Subject: Stereo microscope for our benches

We repair small instruments and run a training school for the trade. Our people sort, inspect and take apart small parts by eye, and they need to see depth while their hands work. Please design a plain bench stereo microscope. We and our partner schools will take about 400 a year.

It should magnify about 20 times, show at least 7.5 mm of the object, and give an upright, unreversed image. Tweezers need 70 mm free below the lenses. It must focus on parts up to 20 mm high on the stage and, with the stage removed, on the bench top itself. The stage should carry 3 kg.

Many people share each instrument. Eye spacing must adjust from 58 to 72 mm, and the difference between two eyes by 4 dioptres either way. The focus must stay where it is left, without a lock. Trainees wind everything hard against its end; allow 1 N m at the focus control.

Our benches have low shelves, so it may be 320 mm high at its tallest setting. The foot may take up 200 x 150 mm. Mass is limited to 3.5 kg, and it must not tip on a 10 degree slope. The rooms are dry but dusty. We light the work ourselves.

We will want 10x and 30x later by changing eyepieces, so the tubes must take the usual 30 mm barrels. Our stage clips have 3.4 mm pins, 12 mm long, and our small lamp has a 3.4 mm pin, 5 mm long. Please give both a place.

We aim at a works cost of about 800 euros. We understand that you are an instrument works with general machining, gear cutting, sheet metal, welding, grinding and finishing, and that you buy in castings, mouldings, pressings, extrusions, optics and standard parts.

The designer's answer:

## What the bench and the eyes ask

Twenty times can be an objective of 2x with an eyepiece of 10x. The free space puts the objective about 90 mm above the object. With f = 60 mm the image then lies 1/(1/60 - 1/90) = 180 mm behind it, which gives 180/90 = 2x.

The focus must rise 20 mm for tall parts. It must also drop by the height of the stage above the bench, which comes to 16.4 mm.

The hard load is 1 N m at a knob. The rest is light: 30 N on the stage and a head of about 1.3 kg (estimate).

## Two small microscopes, folded

| Question | Chosen | Alternative | Why it loses |
|---|---|---|---|
| Depth | two microscopes leaning 6° each | one shared objective | two 10 mm beams, 2 x 90 x tan 6° = 19 mm apart, need a lens clear to 29 mm, plus two tube lenses; the cost aim rules it out |
| Upright image | two Porro prisms a side | relay lens | a relay of f = 20 mm adds 4f = 80 mm, and the unfolded path about 63 mm more; 289 mm becomes over 430 |
| Eye spacing | each housing turns about its objective's axis | slide the microscopes apart | 14 mm of range moves each view 7 mm, nearly the whole field |
| Focus | rack and pinion with a brake | screw of 1 mm pitch | 41 turns for the stroke, against two |
| Stand | plate foot, turned pillar, small cast arm | one tall casting | a large pattern and long machining set-ups for 400 a year |

The prisms shift each beam sideways by 25.5 mm. Turning a housing from 2° to 28° therefore swings its eyepiece on an arc while the image stays centred. A 4 mm pin in a slot under the housing ends the swing. A bought wave washer presses the housing up against its upper pivot with 55 N, and that friction holds the setting.

## Keeping two images together

Dowels and spigots locate the parts, and the remaining error is taken out at the objectives. Each sleeve screws 1 mm either way, which moves the image 2² - 1 = 3 mm along the axis. Three screws shift each cell 0.5 mm, which moves the image 0.5 x (1 + 2) = 1.5 mm sideways. Varnish then locks the sleeve, and thread lock holds the screws.

Each prism sits in a 1 mm deep seat under a bronze strap. The shelf has seats on both faces, so one part serves either eye when turned over. The cover is also common to both sides. The housings are a mirrored pair and need two patterns.

## A focus that stays put

The pinion has 12 teeth of module 0.5 at a 20° helix. Its pitch radius is 3.19 mm, so one turn lifts 20 mm. The head asks 1.3 x 9.81 x 3.19 = 41 N mm. Two pads, sprung with about 88 N each, press the shaft into its bearing. With a friction of 0.1 at pads and bearing they hold 2 x 176 x 0.1 x 2.48 = 87 N mm. Springs of half the force would hold 44 N mm, barely the weight. Each spring has 10 working coils of 1.1 mm wire and is pressed 3.5 mm, which gives 25.1 x 3.5 = 88 N. The greased dovetail adds to the margin, and its gib sets the drag.

At 1 N m the rack sees 1000/3.19 = 313 N. The teeth push the shaft back with 313 x 0.387 = 121 N, less than the springs' 176 N. If a harder twist does move the shaft, the pads meet a solid face after 0.15 mm, before the teeth can jump.

A dog-point screw in a closed slot ends the stroke at 23 mm up and 18 mm down. The slide has a tail below the upright, so 34 mm of it is still guided at the top of the stroke.

## Two unlike eyepieces

Two plano-convex lenses of f = 40 mm, with their curves 15.8 mm apart, make an eyepiece of 25 mm, or 250/25 = 10x. The left lens mount runs on a four-start thread of 8 mm lead and moves 3.4 mm either way in 153°. A rubber ring gives it drag.

A key stops the left barrel from turning. At the right tube's height this key would meet the bore in which the rubber ring slides, where the wall is only 0.9 mm. The left tube is therefore 12.5 mm shorter and its eyepiece taller.

## The foot and stage

The foot is 173 x 128 mm, with an opening 81 mm wide around the viewed point. With the stage lifted out, the bench shows through it. The stage is 3.5 mm phenolic laminate and spans 112 mm between the rails. Even if a strip only 30 mm wide carries the load, 30 x 112/4 = 840 N mm gives 14 MPa. Two sockets of 3.5 mm bore behind the stage take the clips, and a 3.5 mm hole in the upright takes the lamp.

## Materials and making at 400 a year

The cost aim and the small lots rule out dies. Shapes come from bar, plate and sand moulds.

| Pieces | Material | Process and what it asks |
|---|---|---|
| Foot | mild steel | laser-cut plate; one thickness, fitted holes reamed |
| Stage, rails | phenolic laminate, brass | routed; sawn and milled from bar |
| Pillar, upper pivots | free-cutting steel | turned; relief at the spigot's shoulder |
| Arm | cast iron | sand cast; seats machined |
| Guide block, upright | brass | milled; open-ended 60° dovetails for a standard cutter |
| Spring block, lower plate, shelves | aluminium 6061 | milled |
| Pinion shaft, rack | 42CrMo4, brass | hobbed, with room for the hob to run out; milled |
| Gib, brake pads, prism straps | phosphor bronze | milled; turned; cut and bent |
| Housings | aluminium A356 | cast with draft, walls about 2 to 3 mm; seats machined |
| Top plate, covers, name plate | brass sheet | laser-cut; top plate's wings bent, then drilled |
| Tubes, rings, barrels, mounts, cells, sleeves, lower pivots, clip sockets, peg | brass | turned; threads cut, slits sawn |
| Knobs, lens spacers, field stops | aluminium 6061 | turned; spacers and stops anodised |
| Brake springs | spring steel | coiled from 1.1 mm wire |

Bought parts are the matched 12 mm doublets, prisms, eyepiece lenses, wave washers, rubber ring, rubber dust sleeves, screws and dowels.

## Order of assembly

1. Fit sockets, pins and rails to the foot, then pillar and arm.
2. Put on the spring block, springs, pads and the shaft with its knobs. Close them in with the guide block, then fit gib and name plate.
3. Screw the rack to the upright and wind it in from above; the rack's thin lower end passes the pinion. Fit the stop screw.
4. Fit the lower plate, its hollow pivots and the objectives.
5. Strap in the prisms, close the housings, stand them on their washers and fit upper pivots and top plate.
6. Stretch the dust sleeves over the tubes and cement their lower edges. Fit tube rings and eyepieces, align both images on a target, varnish, and lay in the stage.

## Check against the brief

| Target | Verdict |
|---|---|
| 20x, 7.5 mm field, upright image | met: 20x; the 17 mm field stop shows 17/2 = 8.5 mm |
| 70 mm below the lenses | met: 83 mm. The peg under the lower plate hangs to 61 mm above the focused plane, 21 mm behind the line of sight |
| Parts 20 mm high; bench top | met at the nominal focal length: 23 mm up; 18 mm down against 16.4. An objective 1 % short raises the focused plane 0.6 x (90/60)² = 1.4 mm and uses up nearly all the spare drop. The order matches the pairs but doesn't limit the focal length itself; it must do so before release |
| Stage 3 kg | met: 14 MPa, against a bending strength of about 100 MPa for the laminate |
| Eye spacing 58 to 72 mm | met: 55.9 to 77.9 mm, at pupils about 13 mm above the caps |
| 4 dioptres | met: 3.4/0.625 = 5.4 either way |
| Focus stays put | to be tested: the brake holds 87 N mm against the weight's 41, which leaves (87 - 41)/3.19 = 14 N for a hand leaning on the eyepieces. A heavier lean will still move the head, and the friction has to be measured. If it is below 0.1, the brake needs stronger springs. Raising the head takes (41 + 87)/18 = 7 N at a knob's rim, before grease and gib |
| 1 N m | met by calculation if the rack is half-hard brass, which typically yields at about 310 MPa: rack tooth 313/(6 x 0.5 x 0.48) = 217 MPa; rack dowel's bearing 313/(2 x 1.6) = 98 MPa. The rack's material entry doesn't name that temper yet, and must. Stop dog 313 x 1.1/1.53 = 225 MPa, in a hardened screw good for over 1000. The end stops of the swing and the dioptre setting are to be tested |
| 320 mm high | met: 289 mm, head raised and left eyepiece screwed out |
| Foot 200 x 150 mm | met: 173 x 128 mm |
| 3.5 kg | to be tested: about 2.9 kg estimated |
| 10° slope | met: even a centre of gravity 150 mm up moves 26 mm, and the foot's edge is over 50 mm away |
| Dust | to be tested: covers and lenses close the housings, but the 0.4 mm grip slit would open into the tube just below the barrel. A thin rubber sleeve, 24 mm long and stretched over the tube below its ring, covers it. The grip has to be tested with the sleeve on |
| 30 mm barrels | missed in part: they enter. The bores are 30.02 mm, as 30.00 mm would leave a full 30.00 mm barrel only 0 to 0.02 mm of play; now it has 0.02 to 0.045 mm. The image lies about 29 mm below the right seat and 17 mm below the left, so 10x and 30x need our own pairs. To take bought pairs, both tubes must end at the one height where such eyepieces find the image, to be worked out from the make chosen, with our present barrels made taller to suit. The model that follows still has the unequal tubes, and they hold up its release |
| Clip and lamp pins | met: 3.5 mm holes, 14.5 and 6 mm deep, for 3.4 mm pins 12 and 5 mm long |
| 800 euros | not costed. Served by the small lenses, the shared shelf and cover, and the absence of dies. Prices of bought parts and our own machining times still have to be added up |

design.py (build123d, millimetres) builds the pieces and their assembly, and ends with product, the parts list, where each made piece names the folder of its shop programs. Its other words: bodies: what moves as one, the first standing still; joins: how the copies of a body hold; joints: a tree, each at 0 in the pose drawn; holds_by: the pair that keeps a setting, or hand, or load; lifts_off: kept on by its weight, or free to be pulled out; stops: copies that meet at the end of a range; couples: gears, screws, belts and cables; springs: their two ends; order: each copy with the way it comes from, and how far; show: about six seconds of the product at work; comes_out: pulls right out; carries: the load of its use; yearly: how many are made in a year; spec: the ratings, loads, sizes and flows of such a product; tolerances: datums, sizes and fits that matter, by piece. Part 1 of 2:

FILE: design.py
from math import acos, cos, degrees, pi, radians, sin, sqrt, tan

from build123d import *


# Foot and stage
FOOT_T, FOOT_HALF, FOOT_FRONT, FOOT_SHOULDER, TAIL_R, FOOT_ROUND = 7.94, 64, 97, -26, 30, 1.5
GAP_R, GAP_X = 40.5, 30  # the opening between the legs
RAIL_X, RAIL_L, RAIL_W, RAIL_H, RAIL_WALL, LEDGE_H = 37.5, 117, 8, 8, 2.2, 5
RAIL_SCREW_Y, RAIL_SCREW_PITCH, LIP_L, LIP_H, LIP_R, STAGE_PLAY = 59, 90, 1.5, 1.2, 1.6, 0.33
RAIL_SINK, BOLT_SINK = (3.4, 7.12), (9, 18.32)  # holes and countersinks for M3 and M8
STAGE_REAR, STAGE_L, STAGE_W, STAGE_T, STAGE_EDGE = -16.5, 110, 123, 3.5, 0.8
BAY_W, BAY_DEPTH, BAY_R = 87, 1.5, 4
STAGE_PIN_D, STAGE_PIN_L, STAGE_PIN_Y = 3, 14, 36
SOCKET_X, SOCKET_Y, SOCKET_SEAT, SOCKET_BORE = -27.5, 32, 6, 3.5
SOCKET_D, SOCKET_T, SOCKET_BOSS, SOCKET_H, SOCKET_SHANK = 11.5, 1.5, 7, 7, 7.5
STAGE_PIN_X, STAGE_TOP = STAGE_REAR - STAGE_PIN_D / 2, FOOT_T + LEDGE_H + STAGE_T

# Pillar and arm
PILLAR_X, PILLAR_D, PILLAR_H, COVE_H = -46, 26, 89.5, 20
COLLAR_D, COLLAR_H, STEP_D, STEP_H, COVE_D = 43, 4, 37, 7, 32
SPIGOT_D, SPIGOT_L, BOLT_D, ARM_SET_D, ARM_SET_L, ARM_SET_Z = 12, 15, 8, 6, 8, 8
PILLAR_PIN_D, PILLAR_PIN_L, PILLAR_PIN_SUNK, PILLAR_PIN_R = 4, 12, 5, 13
ARM_FRONT, ARM_TOP, ARM_BROW, ARM_HEEL, ARM_CHIN = -27, 162, -30, 115, 3.5
ARM_SCREWS, ARM_PINS, ARM_PIN_D, ARM_PIN_L, ARM_PIN_SUNK = (106, 136), (114, 155), 3, 18, 3.5
ARM_BASE = FOOT_T + PILLAR_H

# Focus drive
BLOCK_W, BLOCK_BASE, BLOCK_TOP, BLOCK_SEAM, BLOCK_EDGE = 24, 100, 163, -16.5, 0.4
DOVE_W, DOVE_DEPTH, DOVE_ANGLE, DOVE_PLAY, DOVE_LAND = 14.6, 5, 60, 0.005, 0.3  # play: the film of damping grease that the gib leaves
GROOVE_DEPTH, CHANNEL_W, CHANNEL_X, CAP_SEAT_X, CAP_SEAT_D = 5.2, 8, -8.4, -14.2, 7.5
GIB_W, GIB_GAP, GIB_L, GIB_DIMPLE, GIB_SCREWS, GIB_SCREW_D, GIB_SCREW_L = 1.5, 0.2, 62, 0.8, (110, 133, 156), 2.5, 5
RISE, DROP, DOG_Y, DOG_Z, DOG_D, DOG_L, DOG_SUNK, DOG_SLOT_W, DOG_SLOT_DEPTH = 23, 18, -8.8, 136, 2.5, 2, 1.8, 3.175, 2.2  # the focus stop
MODULE, TEETH, SHIFT, HELIX, BACKLASH, PINION_W = 0.5, 12, 0.3, 20, 0.06, 7
RACK_W, RACK_T, RACK_BASE, RACK_TOP, RACK_END, RACK_GAPS = 6, 3, 106, 188.5, 4, 40
TAB_T, TAB_TOP, TAB_SINK, RACK_PIN_Z = 1.7, 118.5, 4.7, 115.5  # the rack's thin lower end
JOURNAL_D, JOURNAL_PLAY, WELL_D, WELL_X = 5, 0.04, 11, -6.5
PAD_D, PAD_Y, PAD_LIFT, PAD_PILOT = 6, 8, 0.15, 2.6
SPRING_D, SPRING_WIRE, SPRING_COILS, SPRING_PRESS, SPRING_BORE, SPRING_SEAT_X = 5, 1.1, 10, 3.5, 5.3, -33  # 88 N each
SHAFT_Z, HUB_D, KNOB_Y, KNOB_D, KNOB_T, KNOB_BORE, KNOB_RIM, KNOB_DISH = 146.5, 10.5, 31.5, 36, 8, 8, 1.6, 0.3
NAME_T, NAME_FRONT, NAME_SIDE, NAME_REAR, NAME_SCREW_X, NAME_SCREW_Y = 1.21, -1, -20.5, -24.5, -13, 8.7
PITCH_R, RACK_PITCH = MODULE * TEETH / cos(radians(HELIX)) / 2, pi * MODULE / cos(radians(HELIX))
PINION_D, PITCH_X = 2 * (PITCH_R + MODULE * (1 + SHIFT)), -DOVE_DEPTH - RACK_T + MODULE
SHAFT_X = PITCH_X - PITCH_R - SHIFT * MODULE
PAD_X = SHAFT_X - (JOURNAL_D - JOURNAL_PLAY) / 2
PAD_SEAT_X, PAD_REAR = PAD_X + 0.6, BLOCK_SEAM + PAD_LIFT
RACK_SCREWS = (RACK_BASE + RACK_END, RACK_TOP - RACK_END)

# Screws and dowels
PITCH = {2: 0.4, 2.5: 0.45, 3: 0.5, 4: 0.7, 5: 0.8, 6: 1, 8: 1.25}  # metric coarse
HEAD = {2: (3.8, 1.4), 2.5: (4.5, 1.8), 3: (5.5, 2)}  # ISO 1207: across, high
CLEAR = {2: 2.4, 2.5: 2.9, 3: 3.4, 4: 4.5, 5: 5.5}  # ISO 273
BOLT_TAP, ARM_TAP, NAME_TAP, RACK_TAP, PLATE_TAP, PEG_TAP, COVER_TAP, CLIP_TAP = 20, 8.5, 4.8, 6, 6.5, 10.5, 7, 5.5  # depths
SET_KEY = {2: 0.9, 2.5: 1.3, 4: 2, 6: 3}  # ISO 4026 to 4028: across the socket's flats
DOWEL_PRESS, DOWEL_SLIP = 0.02, 0.02
PIN_D, PIN_L, PIN_SUNK = 2, 6, 4.5  # the head's small dowels, set in retaining compound

# Head carrier. Lengths named _AT run up an optical axis from the object point on the stage.
AXIS_X, LEAN, SWING, SWING_MIN, SWING_MAX = 35.6, 6, 5, 2, 28
UPRIGHT_D, UPRIGHT_BASE, UPRIGHT_TOP = 12, 124, 189
LAMP_X, LAMP_Z, LAMP_D, LAMP_MOUTH, LAMP_DEPTH = 8, 128, 3.5, 5.5, 6
PLATE_T, PLATE_REAR, PLATE_HEEL, FOLD_Y, FOLD_R, WING_R = 2.66, 0.5, 3, 12, 2.66, 8
PLATE_SCREW_X, PLATE_SCREW_Y, WING_SCREW = 5.8, 8.3, 5
LOWER_BASE, LOWER_R, SEAT_AT = 121, 12, 113
LOWER_NOSE, LOWER_STEP, LOWER_PIN_X, PLATE_PIN_X, PIN_Y, PLATE_PIN_DEPTH = 7, 12.2, 3, 10, 9, 1.7
PEG_X, PEG_D, PEG_L, PEG_THREAD, PEG_STUD, PEG_SLOT_DEPTH, KEY_SLOT = 8, 14, 44, 5, 12, 2, 1.2
PIVOT_D, PIVOT_T, PIVOT_PIN, PIVOT_PIN_L, PIVOT_CONE, PIVOT_CONE_H = 15, 3.8, 4, 3, 3.6, 1.2
HOLLOW_D, HOLLOW_L, HOLLOW_FLANGE, HOLLOW_FLANGE_T, HOLLOW_JOURNAL, HOLLOW_JOURNAL_L, HOLLOW_BORE = 17, 7, 20, 1, 14, 5.3, 12  # the lower pivots
WASHER_D, WASHER_BORE, WASHER_H = 19, 14.3, 1.5
STOP_PIN_D, STOP_PIN_L, STOP_PIN_SUNK, STOP_PIN_R, STOP_PIN_ANGLE, STOP_SLOT_W, STOP_SLOT_DEPTH = 4, 10, 5.5, 13.5, -30, 5.556, 2.6
WING_AT = (UPRIGHT_TOP - STAGE_TOP) * cos(radians(LEAN)) + FOLD_Y * sin(radians(LEAN))

# Objectives: each is focused 1 either way on its sleeve's thread, and centred 0.5 by three screws
FOCUS_THREAD, FOCUS_NUT_L, FOCUS_STUD_L = 14, 5.5, 7
CENTRING_D, CENTRING_H, CENTRING_ROOF, CENTRING_BORE, CENTRING_PLAY, CENTRING_DROP = 19.4, 6.5, 1.5, 11.6, 0.5, 2.4
CELL_TOP_AT, CELL_END_AT, CELL_D, CELL_BORE, CELL_RING_THREAD, CELL_RING_THREAD_L = 101.5, 84.5, 14.7, 10.5, 13, 3.2
VEE_DROP, VEE_DEPTH, VEE_FLOOR = 2.7, 0.8, 0.9
CELL_RING_L, CELL_RING_NOSE, CELL_RING_BORE = 3.8, 1.4, 10
OBJECTIVE_D, OBJECTIVE_T, OBJECTIVE_AT = 12, 3, 90

# Prism housings: the beam comes up at the pivot, goes down at the corner and leaves at the tube
PRISM_STEP, PRISM_W, PRISM_H, PRISM_SEAT, LIGHT_D = 18, 15, 15.5, 1, (13, 14, 15)  # the beam widens from hole to hole
LOBE_R, LOBE_BASE_R, HOUSING_ROUND, COVER_R, COVER_T = 13, 11.8, 2, 18.2, PLATE_T
ROOM_R, CELLAR_R, FLOOR_T, RIB_R, RIB_BLEND = 10.4, 9, 4, 2.5, 4.1
SHELF_AT, SHELF_T, SHELF_PLAY, SHELF_SCREW, BOSS_R = 142.5, 11.5, 0.04, (14, 7.2), 3
CLIP_T, CLIP_W, CLIP_R, CLIP_LEG, CLIP_SCREW, CLIP_HEEL, CLIP_HOOK = 0.38, 5, 0.8, 7.9, 11.5, 14, 5.2
CLIP_BOW, CLIP_PRESS, NOTCH_W, NOTCH_Y, NOTCH_R = 1.5, 0.35, 8, 7, 2.1  # the strap presses with 10 N
SHELF_SCREW_SEAT, SHELF_SCREW_SUNK = 5, 2
HOUSING_AT, COVER_AT = SEAT_AT + HOLLOW_FLANGE_T + WASHER_H, WING_AT - PIVOT_T
HOUSING_H, LEDGE_Z = COVER_AT - COVER_T - HOUSING_AT, SHELF_AT - SHELF_T / 2 - HOUSING_AT
LEG = PRISM_STEP / sqrt(2)
TUBE_X = 2 * LEG
LOBES = [(0, 0), (LEG, -LEG), (TUBE_X, 0)]
COVER_SCREWS = [(19, -21.3), (7, 10.6), (-9.3, 5.1)]
COVER_PINS = [(18, 10.6), (-10.6, 0)]
CLIP_HOLES = [(LEG + k * (CLIP_SCREW - PRISM_STEP / 2) / sqrt(2), (CLIP_SCREW - PRISM_STEP / 2) / sqrt(2)) for k in (1, -1)]

# Tubes and eyepieces. The eyepiece's lengths run down from the top of its cap.
TUBE_D, TUBE_BORE, TUBE_FLANGE, TUBE_FLANGE_T = 33, 30.02, 35, 1.2  # bore: for eyepiece barrels of the standard 30.0 mm
TUBE_SEAT, SOLDER_GAP, TUBE_FLOOR, TUBE_LIGHT = 20, 0.04, 3, 17
RIGHT_MOUTH_AT, LEFT_MOUTH_AT, CAP_AT = 235.5, 223, 245.5
SLIT_W, SLIT_DROP, SLIT_CHORD, SLIT_SAW, SLIT_START, SLIT_END = 0.4, 24, 26, 10, 7.5, 21.5
GRIP_BORE, GRIP_DROP, GRIP_LEAD, GRIP_RELIEF, GRIP_RELIEF_X = 29.7, 18, 1.5, 30.4, 0.4
TONGUE_DROP, TONGUE_T, SCALLOP_D, SCALLOP_ANGLE = 5.3, 0.75, 20, 38  # each tongue gives 0.09 and presses with 8 N
SLIT_SAW_X = (TUBE_BORE + SLIT_SAW) / 2 - 0.8
RING_D, RING_H, RING_LIP, RING_CROWN, RING_CROWN_D = 36, 8, 2.5, 2.5, 34.5
DUST_SLEEVE_T, DUST_SLEEVE_L = 0.5, 24  # from the ring's edge down past the slits
KEYWAY_W, KEYWAY_END, BARREL_KEY_DROP, BARREL_KEY_R = 2.381, 16.65, 1.35, 16.15
CAP_D, CAP_T, CAP_RIM, CAP_DISH, EYE_D, BEZEL_D, BEZEL_H = 35.5, 3.2, 1.3, 1.2, 14, 15.4, 0.3
NECK_D, NECK_L, MOUNT_THREAD, MOUNT_L, MOUNT_BORE_THREAD, MOUNT_BORE_THREAD_L = 28, 14, 26, 33, 23, 4
ORING_AT, ORING_GROOVE, ORING_W, ORING_BORE, ORING_CORD = 12, 26.3, 1.3, 26, 1
LENS_D, LENS_CLEAR, LENS_R, LENS_EDGE, LENS_SEAT, SPACER_L = 22, 20, 20.7, 2, 2.2, 21
STOP_D, STOP_RING_D, STOP_RING_TOP, STOP_RING_END, KEY_PITCH, KEY_D, KEY_DEPTH = 17, 27.6, 33.5, 39.2, 24, 2, 2.5
BARREL_D, BARREL_L, FLANGE_T, RIGHT_FLANGE, LEFT_FLANGE, SLEEVE_D, SLEEVE_GAP = 29.95, 26, 4, 33.5, 34.5, 31.5, 6.8
DIOPTRE, DIOPTRE_LEAD, DIOPTRE_STARTS, NUT_L = 3.4, 8, 4, 5  # 5.4 dioptres each way in 153 degrees
MOUNT_ROOT, NUT_CORE, NUT_ROOT, QUICK_FLOOR, QUICK_ANGLE = 24.8, 25, 26.1, 0.85, 30  # its stub trapezoidal thread
FIELD_LENS = LENS_SEAT + SPACER_L + 2 * LENS_EDGE
FINE = 0.5  # pitch of the optical threads

# Grips: the bright ones are cut, the black ones are rolled
FLUTES, FLUTE_DEPTH, FLUTE_FLANK, KNURL_LINES, KNURL_DEPTH = 118, 0.68, 25, 180, 0.2

LOW_X = (Align.MIN, Align.CENTER, Align.MIN)


def rod(d, z0, z1):
    """A cylinder on the axis, to add to a turned piece or to take from it."""
    return Solid.make_cylinder(d / 2, abs(z1 - z0), Plane.XY.offset(min(z0, z1)))


def rim(builder, *corners):
    """The circular edges of a turned piece at these (diameter, z)."""
    circles = builder.edges().filter_by(GeomType.CIRCLE)
    return [e for e in circles if any(abs(2 * e.radius - d) < 0.005 and (e.arc_center - Vector(0, 0, z)).length < 0.005 for d, z in corners)]


def relief(d, pitch, shoulder, way):
    """The groove in which an outside thread runs out at its shoulder."""
    end = shoulder + way * {0.5: 0.9, 0.8: 1.6, 1: 2}[pitch]
    return rod(d + 1, shoulder, end) - rod(d - 1.4 * pitch, shoulder, end)


def knurl(d, z0, z1, count, depth):
    """What the straight flutes of a grip take from a band of diameter d."""
    with BuildPart() as flutes:
        with BuildSketch(Plane.XY.offset(z0)), PolarLocations(d / 2 - depth, count):
            root, mouth = depth / 8, depth / 8 + 1.1 * depth * tan(radians(FLUTE_FLANK))
            Polygon((0, root), (0, -root), (1.1 * depth, -mouth), (1.1 * depth, mouth), align=None)
        extrude(amount=z1 - z0)
    return flutes.part


def quick_thread(floor_d, way, z0, z1, shift=0):
    """The grooves of the dioptre thread between two heights, a turn each. They open outward (way 1) or inward (-1)."""
    pitch, deep = DIOPTRE_LEAD / DIOPTRE_STARTS, 0.8
    floor, mouth = QUICK_FLOOR / 2, QUICK_FLOOR / 2 + deep * tan(radians(QUICK_ANGLE / 2))
    with BuildPart() as groove:
        with BuildLine():
            Helix(DIOPTRE_LEAD, DIOPTRE_LEAD, floor_d / 2)
        with BuildSketch(Plane.XZ), Locations((floor_d / 2, 0)):
            Polygon(*[(0, -floor), (way * deep, -mouth), (way * deep, mouth), (0, floor)][::way], align=None)
        sweep(is_frenet=True)
    return [Pos(Z=(k + shift) * pitch) * groove.part for k in range(round(z0 / pitch) - DIOPTRE_STARTS - 1, round(z1 / pitch) + 1)]


def drilled(d, depth):
    """A blind hole down from the origin, with the drill's point."""
    return rod(d, 0, -depth) + Solid.make_cone(d / 2, 0, 0.3 * d, Plane((0, 0, -depth), z_dir=(0, 0, -1)))


def core_drill(d, depth):
    """The drill for a tapped hole, and how deep it goes."""
    return {8: 6.8}.get(d, round(d - PITCH[d], 2)), depth + 3 * PITCH[d]


def tapped(d, depth):
    return rod(d, 0, -depth) + drilled(*core_drill(d, depth))


def reamed(d, depth):
    """A blind reamed hole, over the deeper one that was drilled for it."""
    return rod(d, 0, -depth) + drilled(round(d - 0.2, 1), depth + 0.5)


def dimple(depth):
    """The seat of a cone point, down from the origin."""
    return Solid.make_cone(0, 3 * depth, 3 * depth, Plane.XY.offset(-depth))


def side(hand):
    """The frame of one optical axis: hand is 1 for the right eye, -1 for the left."""
    return Pos(AXIS_X, 0, STAGE_TOP) * Rot(X=hand * LEAN)


def lobes(r):
    """The three-cornered outline that stands r off the three beams."""
    with BuildSketch() as outline:
        Polygon(*LOBES, align=None)
        offset(amount=r)
    return outline.sketch


def room(r, play=0, bosses=()):
    """A housing's inside, which passes round the ribs for the screws and dowels."""
    with BuildSketch() as outline:
        add(lobes(r - play))
        with Locations(*COVER_SCREWS, *COVER_PINS):
            Circle(RIB_R + play, mode=Mode.SUBTRACT)
        for place in bosses:
            with Locations(place):
                Circle(BOSS_R, mode=Mode.SUBTRACT)
        blend = 1.5 if bosses else RIB_BLEND - play
        offset(amount=-blend)
        offset(amount=blend)
    return outline.sketch


def flank(x):
    """The slide's half width at x."""
    return DOVE_W / 2 - (DOVE_DEPTH + x) / tan(radians(DOVE_ANGLE))


def dovetail(play, depth, gib=0):
    """The slide's section, or the groove's, with play and with room for the gib on the far side."""
    root, tip = flank(0) + play, flank(-depth) + play
    return [(0, -root), (0, root + gib), (-depth, tip + gib), (-depth, -tip)]


RAIL_SCREWS = [(RAIL_X + i * RAIL_SCREW_PITCH / 2, j * RAIL_SCREW_Y) for i in (-1, 1) for j in (-1, 1)]
SOCKETS = [(SOCKET_X, j * SOCKET_Y) for j in (-1, 1)]
STAGE_PINS = [(STAGE_PIN_X, j * STAGE_PIN_Y) for j in (-1, 1)]
GIB_X, GIB_BACK = -GROOVE_DEPTH / 2, flank(-GROOVE_DEPTH / 2) + DOVE_PLAY + GIB_W
SCALLOPS = [Vector(TONGUE_T + (SCALLOP_D - TUBE_D) / 2, 0).rotate(Axis.Z, k * SCALLOP_ANGLE) for k in (1, -1)]


def foot_outline():
    reach = Vector(FOOT_SHOULDER - PILLAR_X, FOOT_HALF)
    touch = Vector(TAIL_R, 0).rotate(Axis.Z, degrees(acos(reach.X / reach.length) + acos(TAIL_R / reach.length))) + Vector(PILLAR_X, 0)
    with BuildSketch() as outline:
        with BuildLine():
            Polyline(touch, (FOOT_SHOULDER, FOOT_HALF), (FOOT_FRONT, FOOT_HALF), (FOOT_FRONT, GAP_R), (GAP_X, GAP_R))
            mirror(about=Plane.XZ)
            ThreePointArc(touch, (PILLAR_X - TAIL_R, 0), (touch.X, -touch.Y))
            ThreePointArc((GAP_X, GAP_R), (GAP_X - GAP_R, 0), (GAP_X, -GAP_R))
        make_face()
        fillet([v for v in outline.vertices() if round(v.X) in (FOOT_SHOULDER, FOOT_FRONT)], 2)
    return outline.sketch


def make_foot():
    with BuildPart() as foot:
        extrude(foot_outline(), FOOT_T, dir=(0, 0, 1))
        fillet(foot.edges().group_by(Axis.Z)[-1], FOOT_ROUND)
        with Locations(*SOCKETS):
            Hole(SOCKET_SEAT / 2)
        with Locations(*STAGE_PINS):
            Hole((STAGE_PIN_D - DOWEL_PRESS) / 2)
        with Locations((PILLAR_X - PILLAR_PIN_R, 0)):
            Hole((PILLAR_PIN_D - DOWEL_PRESS) / 2)
        with Locations(*[Pos(*place) * Rot(X=180) for place in RAIL_SCREWS]):
            CounterSinkHole(RAIL_SINK[0] / 2, RAIL_SINK[1] / 2, counter_sink_angle=90)
        with Locations(Pos(PILLAR_X, 0) * Rot(X=180)):
            CounterSinkHole(BOLT_SINK[0] / 2, BOLT_SINK[1] / 2, counter_sink_angle=90)
    return foot.part


def make_rail():
    with BuildPart() as rail:  # its outer face lies at y = 0
        with BuildSketch(Plane.YZ):
            lip = LEDGE_H + LIP_H
            Polygon((0, 0), (RAIL_W, 0), (RAIL_W, lip), (RAIL_WALL, lip), (RAIL_WALL, RAIL_H), (0, RAIL_H), align=None)
        extrude(amount=RAIL_L / 2, both=True)
        with BuildSketch(Plane.XY.offset(LEDGE_H)), Locations((0, RAIL_WALL)):  # the ledge's low lips keep the stage from sliding out
            RectangleRounded(RAIL_L - 2 * LIP_L, 2 * RAIL_W, LIP_R, align=(Align.CENTER, Align.MIN))
        extrude(amount=LIP_H, mode=Mode.SUBTRACT)
        with Locations((0, FOOT_HALF - RAIL_SCREW_Y)), GridLocations(RAIL_SCREW_PITCH, 0, 2, 1):
            Hole(1.5)  # M3
    return rail.part


def stage_outline():
    with BuildSketch() as outline:
        Rectangle(STAGE_L, STAGE_W)
        with Locations((STAGE_L / 2 - BAY_DEPTH + BAY_R, 0)):  # the front edge is set back between the foot's legs
            SlotOverall(BAY_W, 2 * BAY_R, rotation=90, mode=Mode.SUBTRACT)
    return outline.sketch


def make_stage():
    with BuildPart() as stage:
        extrude(stage_outline(), STAGE_T, dir=(0, 0, 1))
        chamfer(stage.edges().group_by(Axis.Z)[-1], STAGE_EDGE)
    return stage.part

def make_socket():
    with BuildPart() as socket:  # takes a stage clip's pin
        add([rod(SOCKET_SEAT + 0.03, -SOCKET_SHANK, 0), rod(SOCKET_D, 0, SOCKET_T), rod(SOCKET_BOSS, 0, SOCKET_H)])
        Hole(SOCKET_BORE / 2)
        chamfer(rim(socket, (SOCKET_SEAT + 0.03, -SOCKET_SHANK)), 0.4)
        fillet(rim(socket, (SOCKET_D, SOCKET_T), (SOCKET_BOSS, SOCKET_H)), 0.8)
    return socket.part

def pillar_blank():
    with BuildPart() as pillar:
        with BuildSketch(Plane.XZ):
            with BuildLine():
                Polyline((COVE_D / 2, STEP_H), (STEP_D / 2, STEP_H), (STEP_D / 2, COLLAR_H), (COLLAR_D / 2, COLLAR_H), (COLLAR_D / 2, 0), (0, 0),
                         (0, PILLAR_H), (PILLAR_D / 2, PILLAR_H), (PILLAR_D / 2, COVE_H))
                TangentArc((PILLAR_D / 2, COVE_H), (COVE_D / 2, STEP_H), tangent=(0, -1))
            make_face()
        revolve(axis=Axis.Z)
        fillet(rim(pillar, (COLLAR_D, COLLAR_H), (STEP_D, STEP_H)), 2)
        add(rod(SPIGOT_D - 0.02, PILLAR_H, PILLAR_H + SPIGOT_L))
        chamfer(rim(pillar, (SPIGOT_D - 0.02, PILLAR_H + SPIGOT_L)), 1)
        add([relief(SPIGOT_D, 0.8, PILLAR_H, 1), Rot(X=180) * tapped(BOLT_D, BOLT_TAP)], mode=Mode.SUBTRACT)
    return pillar.part


def make_pillar():
    with BuildPart() as pillar:  # a dowel keys it to the foot, and a cone point to the arm
        add(pillar_blank())
        with Locations(Pos(-PILLAR_PIN_R, 0) * Rot(X=180)):
            add(reamed(PILLAR_PIN_D - DOWEL_PRESS, PILLAR_PIN_SUNK), mode=Mode.SUBTRACT)
        with Locations(Pos(0, SPIGOT_D / 2, PILLAR_H + ARM_SET_Z) * Rot(X=-90)):
            add([Solid.make_cone(ARM_SET_D / 2, 0, ARM_SET_D / 2, Plane.YX), drilled(1.5, 2.4)], mode=Mode.SUBTRACT)
    return pillar.part


def arm_casting(stock=0, draft=0):
    """The arm, with stock on its two seats."""
    with BuildPart() as casting:
        with BuildSketch(Plane.XZ) as profile:
            front, base = ARM_FRONT + stock, ARM_BASE - stock
            back = Vector(ARM_BROW, ARM_TOP) + (Vector(PILLAR_X - PILLAR_D / 2, ARM_HEEL) - Vector(ARM_BROW, ARM_TOP)) * 1.1
            Polygon(back, (back.X, base), (front, base), (front, ARM_TOP), (ARM_BROW, ARM_TOP), align=None)
            fillet(profile.vertices().group_by(Axis.Y)[-1].sort_by(Axis.X)[0], 4)
        extrude(amount=PILLAR_D / 2, both=True, taper=draft)
        with BuildSketch():
            SlotCenterPoint((0, 0), (PILLAR_X, 0), PILLAR_D)
        extrude(amount=ARM_TOP + 1, mode=Mode.INTERSECT)
    return casting.part


def make_arm():
    with BuildPart() as arm:
        add(arm_casting())
        chamfer(arm.edges().filter_by(Axis.Y).group_by(Axis.Z)[0], ARM_CHIN)
        with Locations(Pos(PILLAR_X, 0, ARM_BASE) * Rot(X=180)):
            add(reamed(SPIGOT_D, SPIGOT_L + 1), mode=Mode.SUBTRACT)
        with Locations(Pos(PILLAR_X, 0, ARM_BASE + ARM_SET_Z) * Rot(X=-90)):
            add(rod(ARM_SET_D, 0, PILLAR_D), mode=Mode.SUBTRACT)  # M6
        with Locations(*[Pos(ARM_FRONT, 0, z) * Rot(Y=90) for z in ARM_PINS]):
            add(reamed(ARM_PIN_D + DOWEL_SLIP, ARM_PIN_SUNK), mode=Mode.SUBTRACT)
        with Locations(*[Pos(ARM_FRONT, 0, z) * Rot(Y=90) for z in ARM_SCREWS]):
            add(tapped(4, ARM_TAP), mode=Mode.SUBTRACT)
        with Locations(Pos(0, 0, SHAFT_Z) * Rot(Y=90)), GridLocations(0, 2 * PAD_Y, 1, 2):
            add(rod(SPRING_BORE + 0.2, ARM_FRONT, SPRING_SEAT_X), mode=Mode.SUBTRACT)  # seats for the brake springs
    return arm.part


def make_spring_block():
    with BuildPart() as block:
        with Locations((ARM_FRONT, 0, BLOCK_BASE)):
            Box(BLOCK_SEAM - ARM_FRONT, BLOCK_W, BLOCK_TOP - BLOCK_BASE, align=LOW_X)
        chamfer(block.edges().filter_by(Axis.Z), BLOCK_EDGE)
        with BuildSketch(Plane.YZ):
            with Locations(*[(0, z) for z in ARM_SCREWS]):
                Circle(CLEAR[4] / 2)
            with Locations(*[(0, z) for z in ARM_PINS]):
                Circle((ARM_PIN_D + DOWEL_SLIP) / 2)
            with Locations((-PAD_Y, SHAFT_Z), (PAD_Y, SHAFT_Z)):
                Circle(SPRING_BORE / 2)
        extrude(amount=ARM_FRONT, mode=Mode.SUBTRACT)
    return block.part


def make_guide_block():
    with BuildPart() as block:
        with Locations((BLOCK_SEAM, 0, BLOCK_BASE)):
            Box(-BLOCK_SEAM, BLOCK_W, BLOCK_TOP - BLOCK_BASE, align=LOW_X)
        chamfer(block.edges().filter_by(Axis.Z), BLOCK_EDGE)
        with BuildSketch():
            Polygon(*dovetail(DOVE_PLAY, GROOVE_DEPTH, GIB_W + GIB_GAP), align=None)
            Rectangle(-2 * CHANNEL_X, CHANNEL_W)
        extrude(amount=BLOCK_TOP, mode=Mode.SUBTRACT)
        with BuildSketch(Plane.YZ), Locations((DOG_Y, DOG_Z + (RISE - DROP) / 2)):  # the stop screw's dog runs in this slot
            SlotOverall(RISE + DROP + DOG_D, DOG_SLOT_W, rotation=90)
        extrude(amount=-DOG_SLOT_DEPTH, mode=Mode.SUBTRACT)
        with Locations(*[Pos(GIB_X, 0, z) * Rot(X=-90) for z in GIB_SCREWS]):
            add(rod(GIB_SCREW_D, 0, BLOCK_W), mode=Mode.SUBTRACT)  # M2.5
        with Locations(*[Pos(0, 0, z) * Rot(Y=90) for z in ARM_PINS]):
            Hole((ARM_PIN_D + DOWEL_SLIP) / 2)
        with Locations(*[Pos(0, 0, z) * Rot(Y=90) for z in ARM_SCREWS]):
            CounterBoreHole(CLEAR[4] / 2, CAP_SEAT_D / 2, -CAP_SEAT_X)
        with BuildSketch(Plane.XZ):  # the shaft's bearing is open to the rear
            with Locations((SHAFT_X, SHAFT_Z)):
                Circle(JOURNAL_D / 2)
                Rectangle(-BLOCK_SEAM, JOURNAL_D, align=(Align.MAX, Align.CENTER))
        extrude(amount=BLOCK_W, both=True, mode=Mode.SUBTRACT)
        with Locations(Pos(0, 0, SHAFT_Z) * Rot(Y=90)):
            add(rod(WELL_D, BLOCK_SEAM, WELL_X), mode=Mode.SUBTRACT)
            with GridLocations(0, 2 * PAD_Y, 1, 2):
                add(rod(PAD_D, BLOCK_SEAM, PAD_SEAT_X), mode=Mode.SUBTRACT)
        with Locations((NAME_SCREW_X, 0, BLOCK_TOP)), GridLocations(0, 2 * NAME_SCREW_Y, 1, 2):
            add(tapped(2, NAME_TAP), mode=Mode.SUBTRACT)
    return block.part


def gib_section():
    near, far = GIB_X + DOVE_DEPTH / 2, GIB_X - DOVE_DEPTH / 2
    return [(x, flank(x) + DOVE_PLAY + w) for x, w in ((near, 0), (near, GIB_W), (far, GIB_W), (far, 0))]


def make_gib():
    with BuildPart() as gib:  # three screws take up the slide's play and wear with it, and set the drag of the focus
        with BuildSketch(Plane.XY.offset((BLOCK_BASE + BLOCK_TOP) / 2)):
            Polygon(*gib_section(), align=None)
        extrude(amount=GIB_L / 2, both=True)
        with Locations(*[Pos(GIB_X, GIB_BACK, z) * Rot(X=-90) for z in GIB_SCREWS]):
            add(dimple(GIB_DIMPLE), mode=Mode.SUBTRACT)
    return gib.part


def make_name_plate():
    with BuildPart() as plate:
        with BuildSketch() as outline:
            with BuildLine():
                half = BLOCK_W / 2
                Polyline((NAME_SIDE, half), (NAME_FRONT, half), (NAME_FRONT, -half), (NAME_SIDE, -half))
                ThreePointArc((NAME_SIDE, half), (NAME_REAR, 0), (NAME_SIDE, -half))
            make_face()
            fillet(outline.vertices(), 1)
            Rectangle(2 * DOVE_DEPTH + 0.6, DOVE_W + 0.2, mode=Mode.SUBTRACT)
            Rectangle(-2 * CHANNEL_X, RACK_W + 0.8, mode=Mode.SUBTRACT)
            with Locations((NAME_SCREW_X, 0)), GridLocations(0, 2 * NAME_SCREW_Y, 1, 2):
                Circle(CLEAR[2] / 2, mode=Mode.SUBTRACT)
        extrude(amount=NAME_T, dir=(0, 0, 1))
    return plate.part


def shaft_blank(pinion_d=PINION_D):
    with BuildPart() as shaft:
        end = KNOB_Y + KNOB_T - KNOB_DISH
        add([rod(HUB_D, BLOCK_W / 2 + 0.1, KNOB_Y), rod(KNOB_BORE + 0.05, KNOB_Y, end), rod(JOURNAL_D - JOURNAL_PLAY, 0, KNOB_Y), rod(pinion_d, 0, PINION_W / 2)])
        chamfer(rim(shaft, (KNOB_BORE + 0.05, end)), 0.2)
        mirror(about=Plane.XY)
    return shaft.part


def make_pinion_shaft():
    pressure = Vector(cos(radians(HELIX)), tan(radians(20))).normalized()
    base, root = PITCH_R * pressure.X, PINION_D / 2 - 2.25 * MODULE
    involute = lambda r: sqrt(r * r / base**2 - 1) - acos(base / r) if r > base else 0
    thick = RACK_PITCH / 2 + 2 * SHIFT * MODULE * pressure.Y / pressure.X - BACKLASH
    half_gap = lambda r: degrees(pi / TEETH - thick / 2 / PITCH_R - involute(PITCH_R) + involute(r))
    tooth = [Vector(r, 0).rotate(Axis.Z, half_gap(r)) for r in (base + (PINION_D / 2 + 0.02 - base) * k / 4 for k in range(5))]
    with BuildSketch() as section:
        Circle(PINION_D / 2)
        with BuildLine():
            Spline(*tooth)
            Polyline((root, 0), tooth[0].normalized() * root, tooth[0])
            Line(tooth[-1], (PINION_D, 0))
            mirror(about=Plane.XZ)
        gap = make_face(mode=Mode.PRIVATE)
        with PolarLocations(0, TEETH):
            add(gap, mode=Mode.SUBTRACT)
    with BuildPart() as shaft:
        twist = degrees(PINION_W * tan(radians(HELIX)) / PITCH_R)
        start = Pos(Z=-PINION_W / 2) * Rot(Z=-twist / 2) * section.face()
        add([Solid.extrude_linear_with_rotation(start, (0, 0, 0), (0, 0, PINION_W), twist), shaft_blank(JOURNAL_D - JOURNAL_PLAY)])
    return shaft.part


def knob_blank():
    with BuildPart() as knob:
        add(rod(KNOB_D, 0, KNOB_T))
        Hole(KNOB_BORE / 2)
        add(rod(KNOB_D - 2 * KNOB_RIM, KNOB_T - KNOB_DISH, KNOB_T), mode=Mode.SUBTRACT)
        chamfer(rim(knob, (KNOB_D, 0), (KNOB_D, KNOB_T)), 0.7)
        chamfer(rim(knob, (KNOB_BORE, 0)), 0.3)
    return knob.part


def make_knob():
    with BuildPart() as knob:
        add(knob_blank())
        add(knurl(KNOB_D, 0, KNOB_T, FLUTES, FLUTE_DEPTH), mode=Mode.SUBTRACT)
    return knob.part


def make_brake_pad():
    with BuildPart() as pad:  # rubs on the shaft's journal; its rim meets the spring block before the pinion can leave the rack
        add([rod(PAD_D - 0.06, 0, PAD_X - PAD_REAR), rod(PAD_PILOT, -PAD_PILOT, 0)])
        chamfer(rim(pad, (PAD_PILOT, -PAD_PILOT)), 0.3)
    return pad.part


def make_brake_spring():
    with BuildPart() as spring:
        add(rod(SPRING_D, 0, PAD_REAR - SPRING_SEAT_X))
        Hole(SPRING_D / 2 - SPRING_WIRE)
    return spring.part


def make_rack():
    with BuildPart() as rack:
        with Locations((-DOVE_DEPTH - RACK_T, 0, RACK_BASE)):
            Box(RACK_T, RACK_W, RACK_TOP - RACK_BASE, align=LOW_X)
        with Locations((-DOVE_DEPTH - TAB_T, 0, TAB_TOP)):  # the thin end passes the pinion when the slide is wound in from above
            Box(RACK_T, RACK_W, TAB_TOP - RACK_BASE, align=(Align.MAX, Align.CENTER, Align.MAX), mode=Mode.SUBTRACT)
        with Locations(Pos(-DOVE_DEPTH - TAB_T, 0, RACK_SCREWS[0]) * Rot(Y=-90)):
            CounterSinkHole(CLEAR[2] / 2, TAB_SINK / 2, counter_sink_angle=90)
        for z, d in ((RACK_SCREWS[1], CLEAR[2]), (RACK_PIN_Z, PIN_D + DOWEL_SLIP)):
            with Locations(Pos(0, 0, z) * Rot(Y=90)):
                Hole(d / 2)
        with BuildSketch(Plane.XZ.offset(RACK_W)):
            half = lambda x: RACK_PITCH / 4 - x * tan(radians(20)) / cos(radians(HELIX))
            with Locations((PITCH_X, SHAFT_Z + RACK_W * tan(radians(HELIX)))), GridLocations(0, RACK_PITCH, 1, RACK_GAPS):
                Polygon(*[(x * MODULE, k * half(x * MODULE)) for x, k in ((-1.2, -1), (1.25, -1), (1.25, 1), (-1.2, 1))], align=None)
        extrude(amount=3 * RACK_W, dir=(0, 1, -tan(radians(HELIX))), mode=Mode.SUBTRACT)
    return rack.part


def make_upright():
    with BuildPart() as upright:
        with Locations((0, 0, UPRIGHT_BASE)):
            Box(UPRIGHT_D, BLOCK_W, UPRIGHT_TOP - UPRIGHT_BASE, align=LOW_X)
        chamfer(upright.edges().filter_by(Axis.Z), BLOCK_EDGE)
        with BuildSketch(Plane.XY.offset(RACK_BASE)):
            Polygon(*dovetail(0, DOVE_DEPTH), align=None)
            Rectangle(3 * DOVE_DEPTH, DOVE_W - 2 * DOVE_LAND, mode=Mode.INTERSECT)
        extrude(amount=RACK_TOP - RACK_BASE, dir=(0, 0, 1))
        with Locations(Pos(-DOVE_DEPTH, 0, RACK_SCREWS[0]) * Rot(Y=90)):
            Hole(1)  # M2
        with Locations(Pos(0, 0, RACK_PIN_Z) * Rot(Y=90)):
            Hole((PIN_D + DOWEL_SLIP) / 2)
        with Locations(Pos(0, DOG_Y, DOG_Z) * Rot(Y=90)):
            add(rod(4, 0, UPRIGHT_D), mode=Mode.SUBTRACT)  # M4
        with Locations(Pos(PLATE_PIN_X, 0, UPRIGHT_TOP), Pos(LOWER_PIN_X, 0, UPRIGHT_BASE) * Rot(X=180)), GridLocations(0, 2 * PIN_Y, 1, 2):
            add(reamed(PIN_D + DOWEL_SLIP, PIN_SUNK), mode=Mode.SUBTRACT)
        with Locations(Pos(-DOVE_DEPTH, 0, RACK_SCREWS[1]) * Rot(Y=-90)):
            add(tapped(2, RACK_TAP), mode=Mode.SUBTRACT)
        with Locations((PLATE_SCREW_X, 0, UPRIGHT_TOP)), GridLocations(0, 2 * PLATE_SCREW_Y, 1, 2):
            add(tapped(3, PLATE_TAP), mode=Mode.SUBTRACT)
        with Locations(Pos(PEG_X, 0, UPRIGHT_BASE) * Rot(X=180)):
            add(tapped(PEG_THREAD, PEG_TAP), mode=Mode.SUBTRACT)
        with Locations(Pos(LAMP_X, -BLOCK_W / 2, LAMP_Z) * Rot(X=90)):  # for a lamp holder's pin
            add(drilled(LAMP_D, LAMP_DEPTH), mode=Mode.SUBTRACT)
            CounterSinkHole(LAMP_D / 2, LAMP_MOUTH / 2, LAMP_DEPTH, 90)
    return upright.part


WING_Y = FOLD_Y + (WING_AT * sin(radians(LEAN)) - FOLD_Y) / cos(radians(LEAN))  # a pivot's place on the flat plate


def top_plate_outline():
    """The top plate before its wings are bent."""
    with BuildSketch() as outline:
        heel = (PLATE_REAR + PLATE_HEEL, FOLD_Y - PLATE_HEEL + 1)
        with BuildLine():
            wing = Vector(AXIS_X, WING_Y) - Vector(heel)
            out = wing.normalized().rotate(Axis.Z, degrees(acos((PLATE_HEEL - WING_R) / wing.length)))
            a, b, front = Vector(heel) + out * PLATE_HEEL, Vector(AXIS_X, WING_Y) + out * WING_R, AXIS_X + WING_R
            Line((PLATE_REAR, 0), (PLATE_REAR, heel[1]))
            RadiusArc((PLATE_REAR, heel[1]), a, PLATE_HEEL)
            Line(a, b)
            RadiusArc(b, (front, WING_Y), WING_R)
            Line((front, WING_Y), (front, 0))
            mirror(about=Plane.XZ)
        make_face()
    return outline.sketch


def make_top_plate():
    with BuildPart() as plate:
        with BuildSketch(Plane.YZ):
            with BuildLine():
                tip = Vector(FOLD_Y, 0) + Vector(3 * WING_R, 0).rotate(Axis.Z, -LEAN)
                under = FilletPolyline((-tip.X, tip.Y), (-FOLD_Y, 0), (FOLD_Y, 0), tip, radius=FOLD_R)
                offset(under, PLATE_T, side=Side.LEFT)
            make_face()
        extrude(amount=2 * AXIS_X, both=True)
        extrude(top_plate_outline(), 3 * PLATE_T, both=True, mode=Mode.INTERSECT)
        with Locations((PLATE_SCREW_X, 0)), GridLocations(0, 2 * PLATE_SCREW_Y, 1, 2):
            Hole(CLEAR[3] / 2)
        with Locations((PLATE_PIN_X, 0)), GridLocations(0, 2 * PIN_Y, 1, 2):
            add(rod(PIN_D + DOWEL_SLIP, 0, PLATE_PIN_DEPTH), mode=Mode.SUBTRACT)
        with Locations(*[Pos(Z=-UPRIGHT_TOP) * side(hand) * Pos(Z=WING_AT) * Rot(X=180) for hand in (1, -1)]):
            add([drilled(1.5, PIVOT_CONE_H + 0.1), Solid.make_cone(PIVOT_CONE / 2 + 0.02, 0, PIVOT_CONE / 2 + 0.02, Plane.YX)], mode=Mode.SUBTRACT)  # centres the pivot
            with GridLocations(2 * WING_SCREW, 0, 2, 1):
                Hole(CLEAR[2.5] / 2)
    return plate.part


def pivot_blank():
    with BuildPart() as pivot:
        add([rod(PIVOT_D, -PIVOT_T, 0), rod(PIVOT_PIN - 0.03, -PIVOT_T - PIVOT_PIN_L, 0)])
        chamfer(rim(pivot, (PIVOT_PIN - 0.03, -PIVOT_T - PIVOT_PIN_L)), 0.3)
        chamfer(rim(pivot, (PIVOT_D, 0)), 1.2, 0.25, reference=pivot.faces().sort_by(Axis.Z)[-1])
        add(Solid.make_cone(PIVOT_CONE / 2, PIVOT_CONE / 2 - PIVOT_CONE_H, PIVOT_CONE_H))
    return pivot.part


def make_upper_pivot():
    with BuildPart() as pivot:
        add(pivot_blank())
        with GridLocations(2 * WING_SCREW, 0, 2, 1):
            Hole(1.25)  # M2.5
    return pivot.part


def stop_pin_seat(hand):
    return side(hand) * Rot(Z=hand * STOP_PIN_ANGLE) * Pos(STOP_PIN_R, 0, SEAT_AT)


def lower_plate_outline():
    with BuildSketch() as outline:
        y, heel = SEAT_AT * sin(radians(LEAN)), Vector(UPRIGHT_D, BLOCK_W / 2)
        reach = Vector(AXIS_X, y) - heel
        touch = Vector(AXIS_X, y) + reach.normalized().rotate(Axis.Z, degrees(acos(-LOWER_R / reach.length))) * LOWER_R
        with BuildLine():
            Polyline((0.3, 0), (0.3, heel.Y), heel, touch)
            RadiusArc(touch, (AXIS_X, y + LOWER_R), LOWER_R)
            front = AXIS_X + LOWER_NOSE + LOWER_R
            FilletPolyline((AXIS_X, y + LOWER_R), (front, y + LOWER_R), (front, 0), radius=LOWER_R - 1)
            mirror(about=Plane.XZ)
        make_face()
        fillet([v for v in outline.vertices() if abs(v.X - UPRIGHT_D) < 0.01], 10)
    return outline.sketch


def make_lower_plate():
    with BuildPart() as plate:
        extrude(Pos(Z=LOWER_BASE) * lower_plate_outline(), 15, dir=(0, 0, 1))
        for hand in (1, -1):
            split(bisect_by=Plane(side(hand) * Pos(Z=SEAT_AT)), keep=Keep.BOTTOM)
            with Locations(side(hand) * Pos(Z=SEAT_AT)):
                Hole(HOLLOW_D / 2)
            with Locations(stop_pin_seat(hand)):
                Hole((STOP_PIN_D - DOWEL_PRESS) / 2)
        with Locations((LOWER_PIN_X, 0)), GridLocations(0, 2 * PIN_Y, 1, 2):
            add(rod(PIN_D + DOWEL_SLIP, LOWER_BASE, UPRIGHT_BASE), mode=Mode.SUBTRACT)
        with Locations((0, 0, UPRIGHT_BASE)):  # the step in which the upright stands
            Box(LOWER_STEP, 2 * BLOCK_W, 15, align=LOW_X, mode=Mode.SUBTRACT)
        with Locations((PEG_X, 0, UPRIGHT_BASE)):
            Hole(CLEAR[PEG_THREAD] / 2)
    return plate.part


def peg_blank():
    with BuildPart() as peg:
        add([rod(PEG_D, -PEG_L, 0), rod(PEG_THREAD, 0, PEG_STUD)])
        fillet(rim(peg, (PEG_D, -PEG_L)), 4)
        chamfer(rim(peg, (PEG_THREAD, PEG_STUD), (PEG_D, 0)), 0.5)
        add(relief(PEG_THREAD, 0.8, 0, 1), mode=Mode.SUBTRACT)
    return peg.part


def make_peg():
    with BuildPart() as peg:  # clamps the lower plate to the upright
        add(peg_blank())
        with Locations((0, 0, -PEG_L)):
            Box(PEG_D, KEY_SLOT, 2 * PEG_SLOT_DEPTH, mode=Mode.SUBTRACT)
    return peg.part

def make_lower_pivot():
    with BuildPart() as pivot:  # the housing turns on it, and the light passes through it
        top, nut = HOLLOW_FLANGE_T + HOLLOW_JOURNAL_L, FOCUS_NUT_L - HOLLOW_L
        add([rod(HOLLOW_D + 0.04, -HOLLOW_L, 0), rod(HOLLOW_FLANGE, 0, HOLLOW_FLANGE_T), rod(HOLLOW_JOURNAL - 0.03, 0, top)])
        chamfer(rim(pivot, (HOLLOW_D + 0.04, -HOLLOW_L), (HOLLOW_JOURNAL - 0.03, top)), 0.4)
        Hole(HOLLOW_BORE / 2)
        add([relief(HOLLOW_D, FINE, 0, -1), rod(FOCUS_THREAD, -HOLLOW_L, nut), rod(FOCUS_THREAD - FINE, -HOLLOW_L, nut + 2 * FINE)], mode=Mode.SUBTRACT)
    return pivot.part

CELL_END, CELL_SEAT = CELL_END_AT - CELL_TOP_AT, OBJECTIVE_AT + OBJECTIVE_T / 2 - CELL_TOP_AT
CENTRING_SEATS = [Pos(Z=-CENTRING_DROP) * Rot(Z=120 * k) * Rot(Y=90) for k in range(3)]
VEE = [(CELL_D / 2 - deep, k * (VEE_FLOOR / 2 + VEE_DEPTH - deep) - VEE_DROP) for deep, k in ((0, 1), (VEE_DEPTH, 1), (VEE_DEPTH, -1), (0, -1))]


def centring_sleeve_blank():
    with BuildPart() as sleeve:
        top, mouth = CENTRING_ROOF + FOCUS_STUD_L, CENTRING_ROOF - CENTRING_H
        add([rod(CENTRING_D, mouth, CENTRING_ROOF), rod(FOCUS_THREAD, 0, top)])
        chamfer(rim(sleeve, (FOCUS_THREAD, top), (CENTRING_D, mouth)), 0.3)
        Hole(CENTRING_BORE / 2)
        add([relief(FOCUS_THREAD, FINE, CENTRING_ROOF, 1), rod(CELL_D + 2 * CENTRING_PLAY, mouth, 0)], mode=Mode.SUBTRACT)
    return sleeve.part


def make_centring_sleeve():
    with BuildPart() as sleeve:
        add(centring_sleeve_blank())
        with Locations(*CENTRING_SEATS):
            add(rod(2, 0, CENTRING_D), mode=Mode.SUBTRACT)  # M2
    return sleeve.part


def make_objective_cell():
    with BuildPart() as cell:  # the centring screws bear on the vee's upper flank, and so draw it against the sleeve's roof
        add(rod(CELL_D, CELL_END, 0))
        Hole(CELL_BORE / 2)
        with BuildSketch(Plane.XZ):
            Polygon(*VEE, align=None)
        revolve(axis=Axis.Z, mode=Mode.SUBTRACT)
        add([rod(OBJECTIVE_D + 0.05, CELL_END, CELL_SEAT), rod(CELL_RING_THREAD, CELL_END, CELL_END + CELL_RING_THREAD_L),
             rod(CELL_RING_THREAD - FINE, CELL_END, CELL_END + CELL_RING_THREAD_L + 2 * FINE)], mode=Mode.SUBTRACT)
    return cell.part


def make_objective():
    with BuildPart() as lens:
        with BuildSketch(Plane.XZ):
            with BuildLine():
                Polyline((CELL_BORE / 2, OBJECTIVE_T / 2), (OBJECTIVE_D / 2, OBJECTIVE_T / 2), (OBJECTIVE_D / 2, 0), (0, 0), (0, OBJECTIVE_T / 2 + 0.3))
                TangentArc((0, OBJECTIVE_T / 2 + 0.3), (CELL_BORE / 2, OBJECTIVE_T / 2), tangent=(1, 0))
            make_face()
        revolve(axis=Axis.Z)
        mirror(about=Plane.XY)
    return lens.part


def objective_ring_blank():
    with BuildPart() as ring:
        add([rod(OBJECTIVE_D - 0.1, -CELL_RING_L, 0), rod(CELL_RING_THREAD, -CELL_RING_L, -CELL_RING_NOSE)])
        Hole(CELL_RING_BORE / 2)
    return ring.part


def make_objective_ring():
    with BuildPart() as ring:
        add(objective_ring_blank())
        with Locations((0, 0, -CELL_RING_L)):
            Box(CELL_D, KEY_SLOT, KEY_SLOT, mode=Mode.SUBTRACT)
    return ring.part


def housing_casting(stock=0):
    """The right housing, with stock on the faces that are machined."""
    with BuildPart() as casting:
        loft([lobes(LOBE_BASE_R), Pos(Z=HOUSING_H) * lobes(LOBE_R)], ruled=True)
        fillet(casting.edges().group_by(Axis.Z)[0], HOUSING_ROUND)
        for face in casting.faces().filter_by(Plane.XY) if stock else []:
            extrude(face, stock)
        extrude(Pos(Z=FLOOR_T) * room(CELLAR_R, bosses=[SHELF_SCREW]), HOUSING_H, dir=(0, 0, 1), mode=Mode.SUBTRACT)
        fillet(casting.edges().filter_by_position(Axis.Z, FLOOR_T - 0.01, FLOOR_T + 0.01).filter_by(Plane.XY), 1)
        extrude(Pos(Z=LEDGE_Z + stock) * room(ROOM_R, stock), HOUSING_H, dir=(0, 0, 1), mode=Mode.SUBTRACT)
    return casting.part


def stop_slot():
    """The centres of the ends of the slot in which the stop pin runs."""
    near, far = (Vector(STOP_PIN_R, 0).rotate(Axis.Z, STOP_PIN_ANGLE + swing) for swing in (SWING_MIN, SWING_MAX))
    spare = (far - near).normalized() * (STOP_SLOT_W - STOP_PIN_D) / 2
    return near + spare, far - spare


def make_right_housing():
    with BuildPart() as housing:
        add(housing_casting())
        add(rod(HOLLOW_JOURNAL, 0, FLOOR_T), mode=Mode.SUBTRACT)
        with Locations(*[(*place, HOUSING_H) for place in COVER_SCREWS]):
            add(tapped(2.5, COVER_TAP), mode=Mode.SUBTRACT)
        with Locations(*[(*place, HOUSING_H) for place in COVER_PINS]):
            add(reamed(PIN_D + DOWEL_SLIP, PIN_SUNK), mode=Mode.SUBTRACT)
        with Locations(Pos(*SHELF_SCREW) * Rot(X=180)):
            CounterBoreHole(CLEAR[2.5] / 2, SHELF_SCREW_SEAT / 2, SHELF_SCREW_SUNK, LEDGE_Z)
        with BuildSketch():
            near, far = stop_slot()
            SlotCenterPoint((near + far) / 2, far, STOP_SLOT_W)
        extrude(amount=STOP_SLOT_DEPTH, dir=(0, 0, 1), mode=Mode.SUBTRACT)
    return housing.part


def make_left_housing():
    return mirror(make_right_housing(), Plane.XZ)


def prism_seats():
    """The seats of both legs, so that the shelf serves either eye when turned over."""
    with BuildSketch() as seats:
        for a, b in zip(LOBES, LOBES[1:]):
            SlotCenterPoint((Vector(a) + Vector(b)) / 2, b, PRISM_W + 0.1)
    return seats.sketch


def shelf_outline():
    """It fits the housing's wall, and has a notch on each leg for a strap's hook."""
    with BuildSketch() as outline:
        add(room(ROOM_R, SHELF_PLAY))
        with Locations(Pos(LEG / 2, -LEG / 2) * Rot(Z=-45), Pos(1.5 * LEG, -LEG / 2) * Rot(Z=45)), Locations((0, -NOTCH_Y)):
            RectangleRounded(NOTCH_W, NOTCH_W, NOTCH_R, align=(Align.CENTER, Align.MAX), mode=Mode.SUBTRACT)
    return outline.sketch


def make_prism_shelf():
    with BuildPart() as shelf:
        extrude(shelf_outline(), SHELF_T / 2, both=True)
        for way in (1, -1):
            extrude(Pos(Z=way * SHELF_T / 2) * prism_seats(), PRISM_SEAT, both=True, mode=Mode.SUBTRACT)
            with Locations(*CLIP_HOLES):
                add(rod(2, way * SHELF_T / 2, way * (SHELF_T / 2 - CLIP_TAP)), mode=Mode.SUBTRACT)
        for places, d in (*[([lobe], d) for lobe, d in zip(LOBES, LIGHT_D)], (CLIP_HOLES, 1.6), ([SHELF_SCREW], 2.5)):
            with Locations(*places):
                Hole(d / 2)
    return shelf.part


def make_prism():
    with BuildPart() as prism:
        with BuildSketch():
            SlotCenterToCenter(PRISM_STEP, PRISM_W)
        extrude(amount=PRISM_H)
        with BuildSketch(Plane.XZ):
            half = (PRISM_STEP + PRISM_W) / 2 + 0.5
            Polygon((-half, 0), (half, 0), (0, half), align=None)
        extrude(amount=PRISM_W, both=True, mode=Mode.INTERSECT)
    return prism.part


def clip_line():
    """The corners of the strap's middle line, from its screwed foot over the prism to its hook under the shelf."""
    leg, top, hook = CLIP_LEG + CLIP_T / 2, PRISM_H - PRISM_SEAT - CLIP_PRESS + CLIP_T / 2, PRISM_SEAT - SHELF_T - CLIP_T / 2
    return [(CLIP_HEEL, CLIP_T / 2), (leg, CLIP_T / 2), (leg, top + CLIP_BOW), (0, top), (-leg, top + CLIP_BOW), (-leg, hook), (-CLIP_HOOK, hook)]


def make_prism_clip():
    with BuildPart() as clip:  # a strap held at both ends, drawn free: the prism lifts its bow by CLIP_PRESS
        with BuildSketch(Plane.YZ):
            with BuildLine():
                FilletPolyline(*clip_line(), radius=CLIP_R + CLIP_T / 2)
            trace(line_width=CLIP_T)
        extrude(amount=CLIP_W / 2, both=True)
        with Locations((0, CLIP_SCREW)):
            Hole(CLEAR[2] / 2)
    return clip.part


def cover_outline():
    with BuildSketch() as outline:
        add(lobes(LOBE_R))
        with Locations((TUBE_X, 0)):
            Circle(COVER_R)
        offset(amount=8)
        offset(amount=-8)
    return outline.sketch


def make_cover():
    with BuildPart() as cover:
        extrude(cover_outline(), COVER_T / 2, both=True)
        Hole(PIVOT_PIN / 2)
        with Locations((TUBE_X, 0)):
            Hole(TUBE_SEAT / 2)
        with Locations(*COVER_PINS):
            Hole((PIN_D + DOWEL_SLIP) / 2)
        with Locations(*COVER_SCREWS):
            Hole(CLEAR[2.5] / 2)
    return cover.part


def tube_length(mouth_at):
    return mouth_at - RING_LIP - COVER_AT
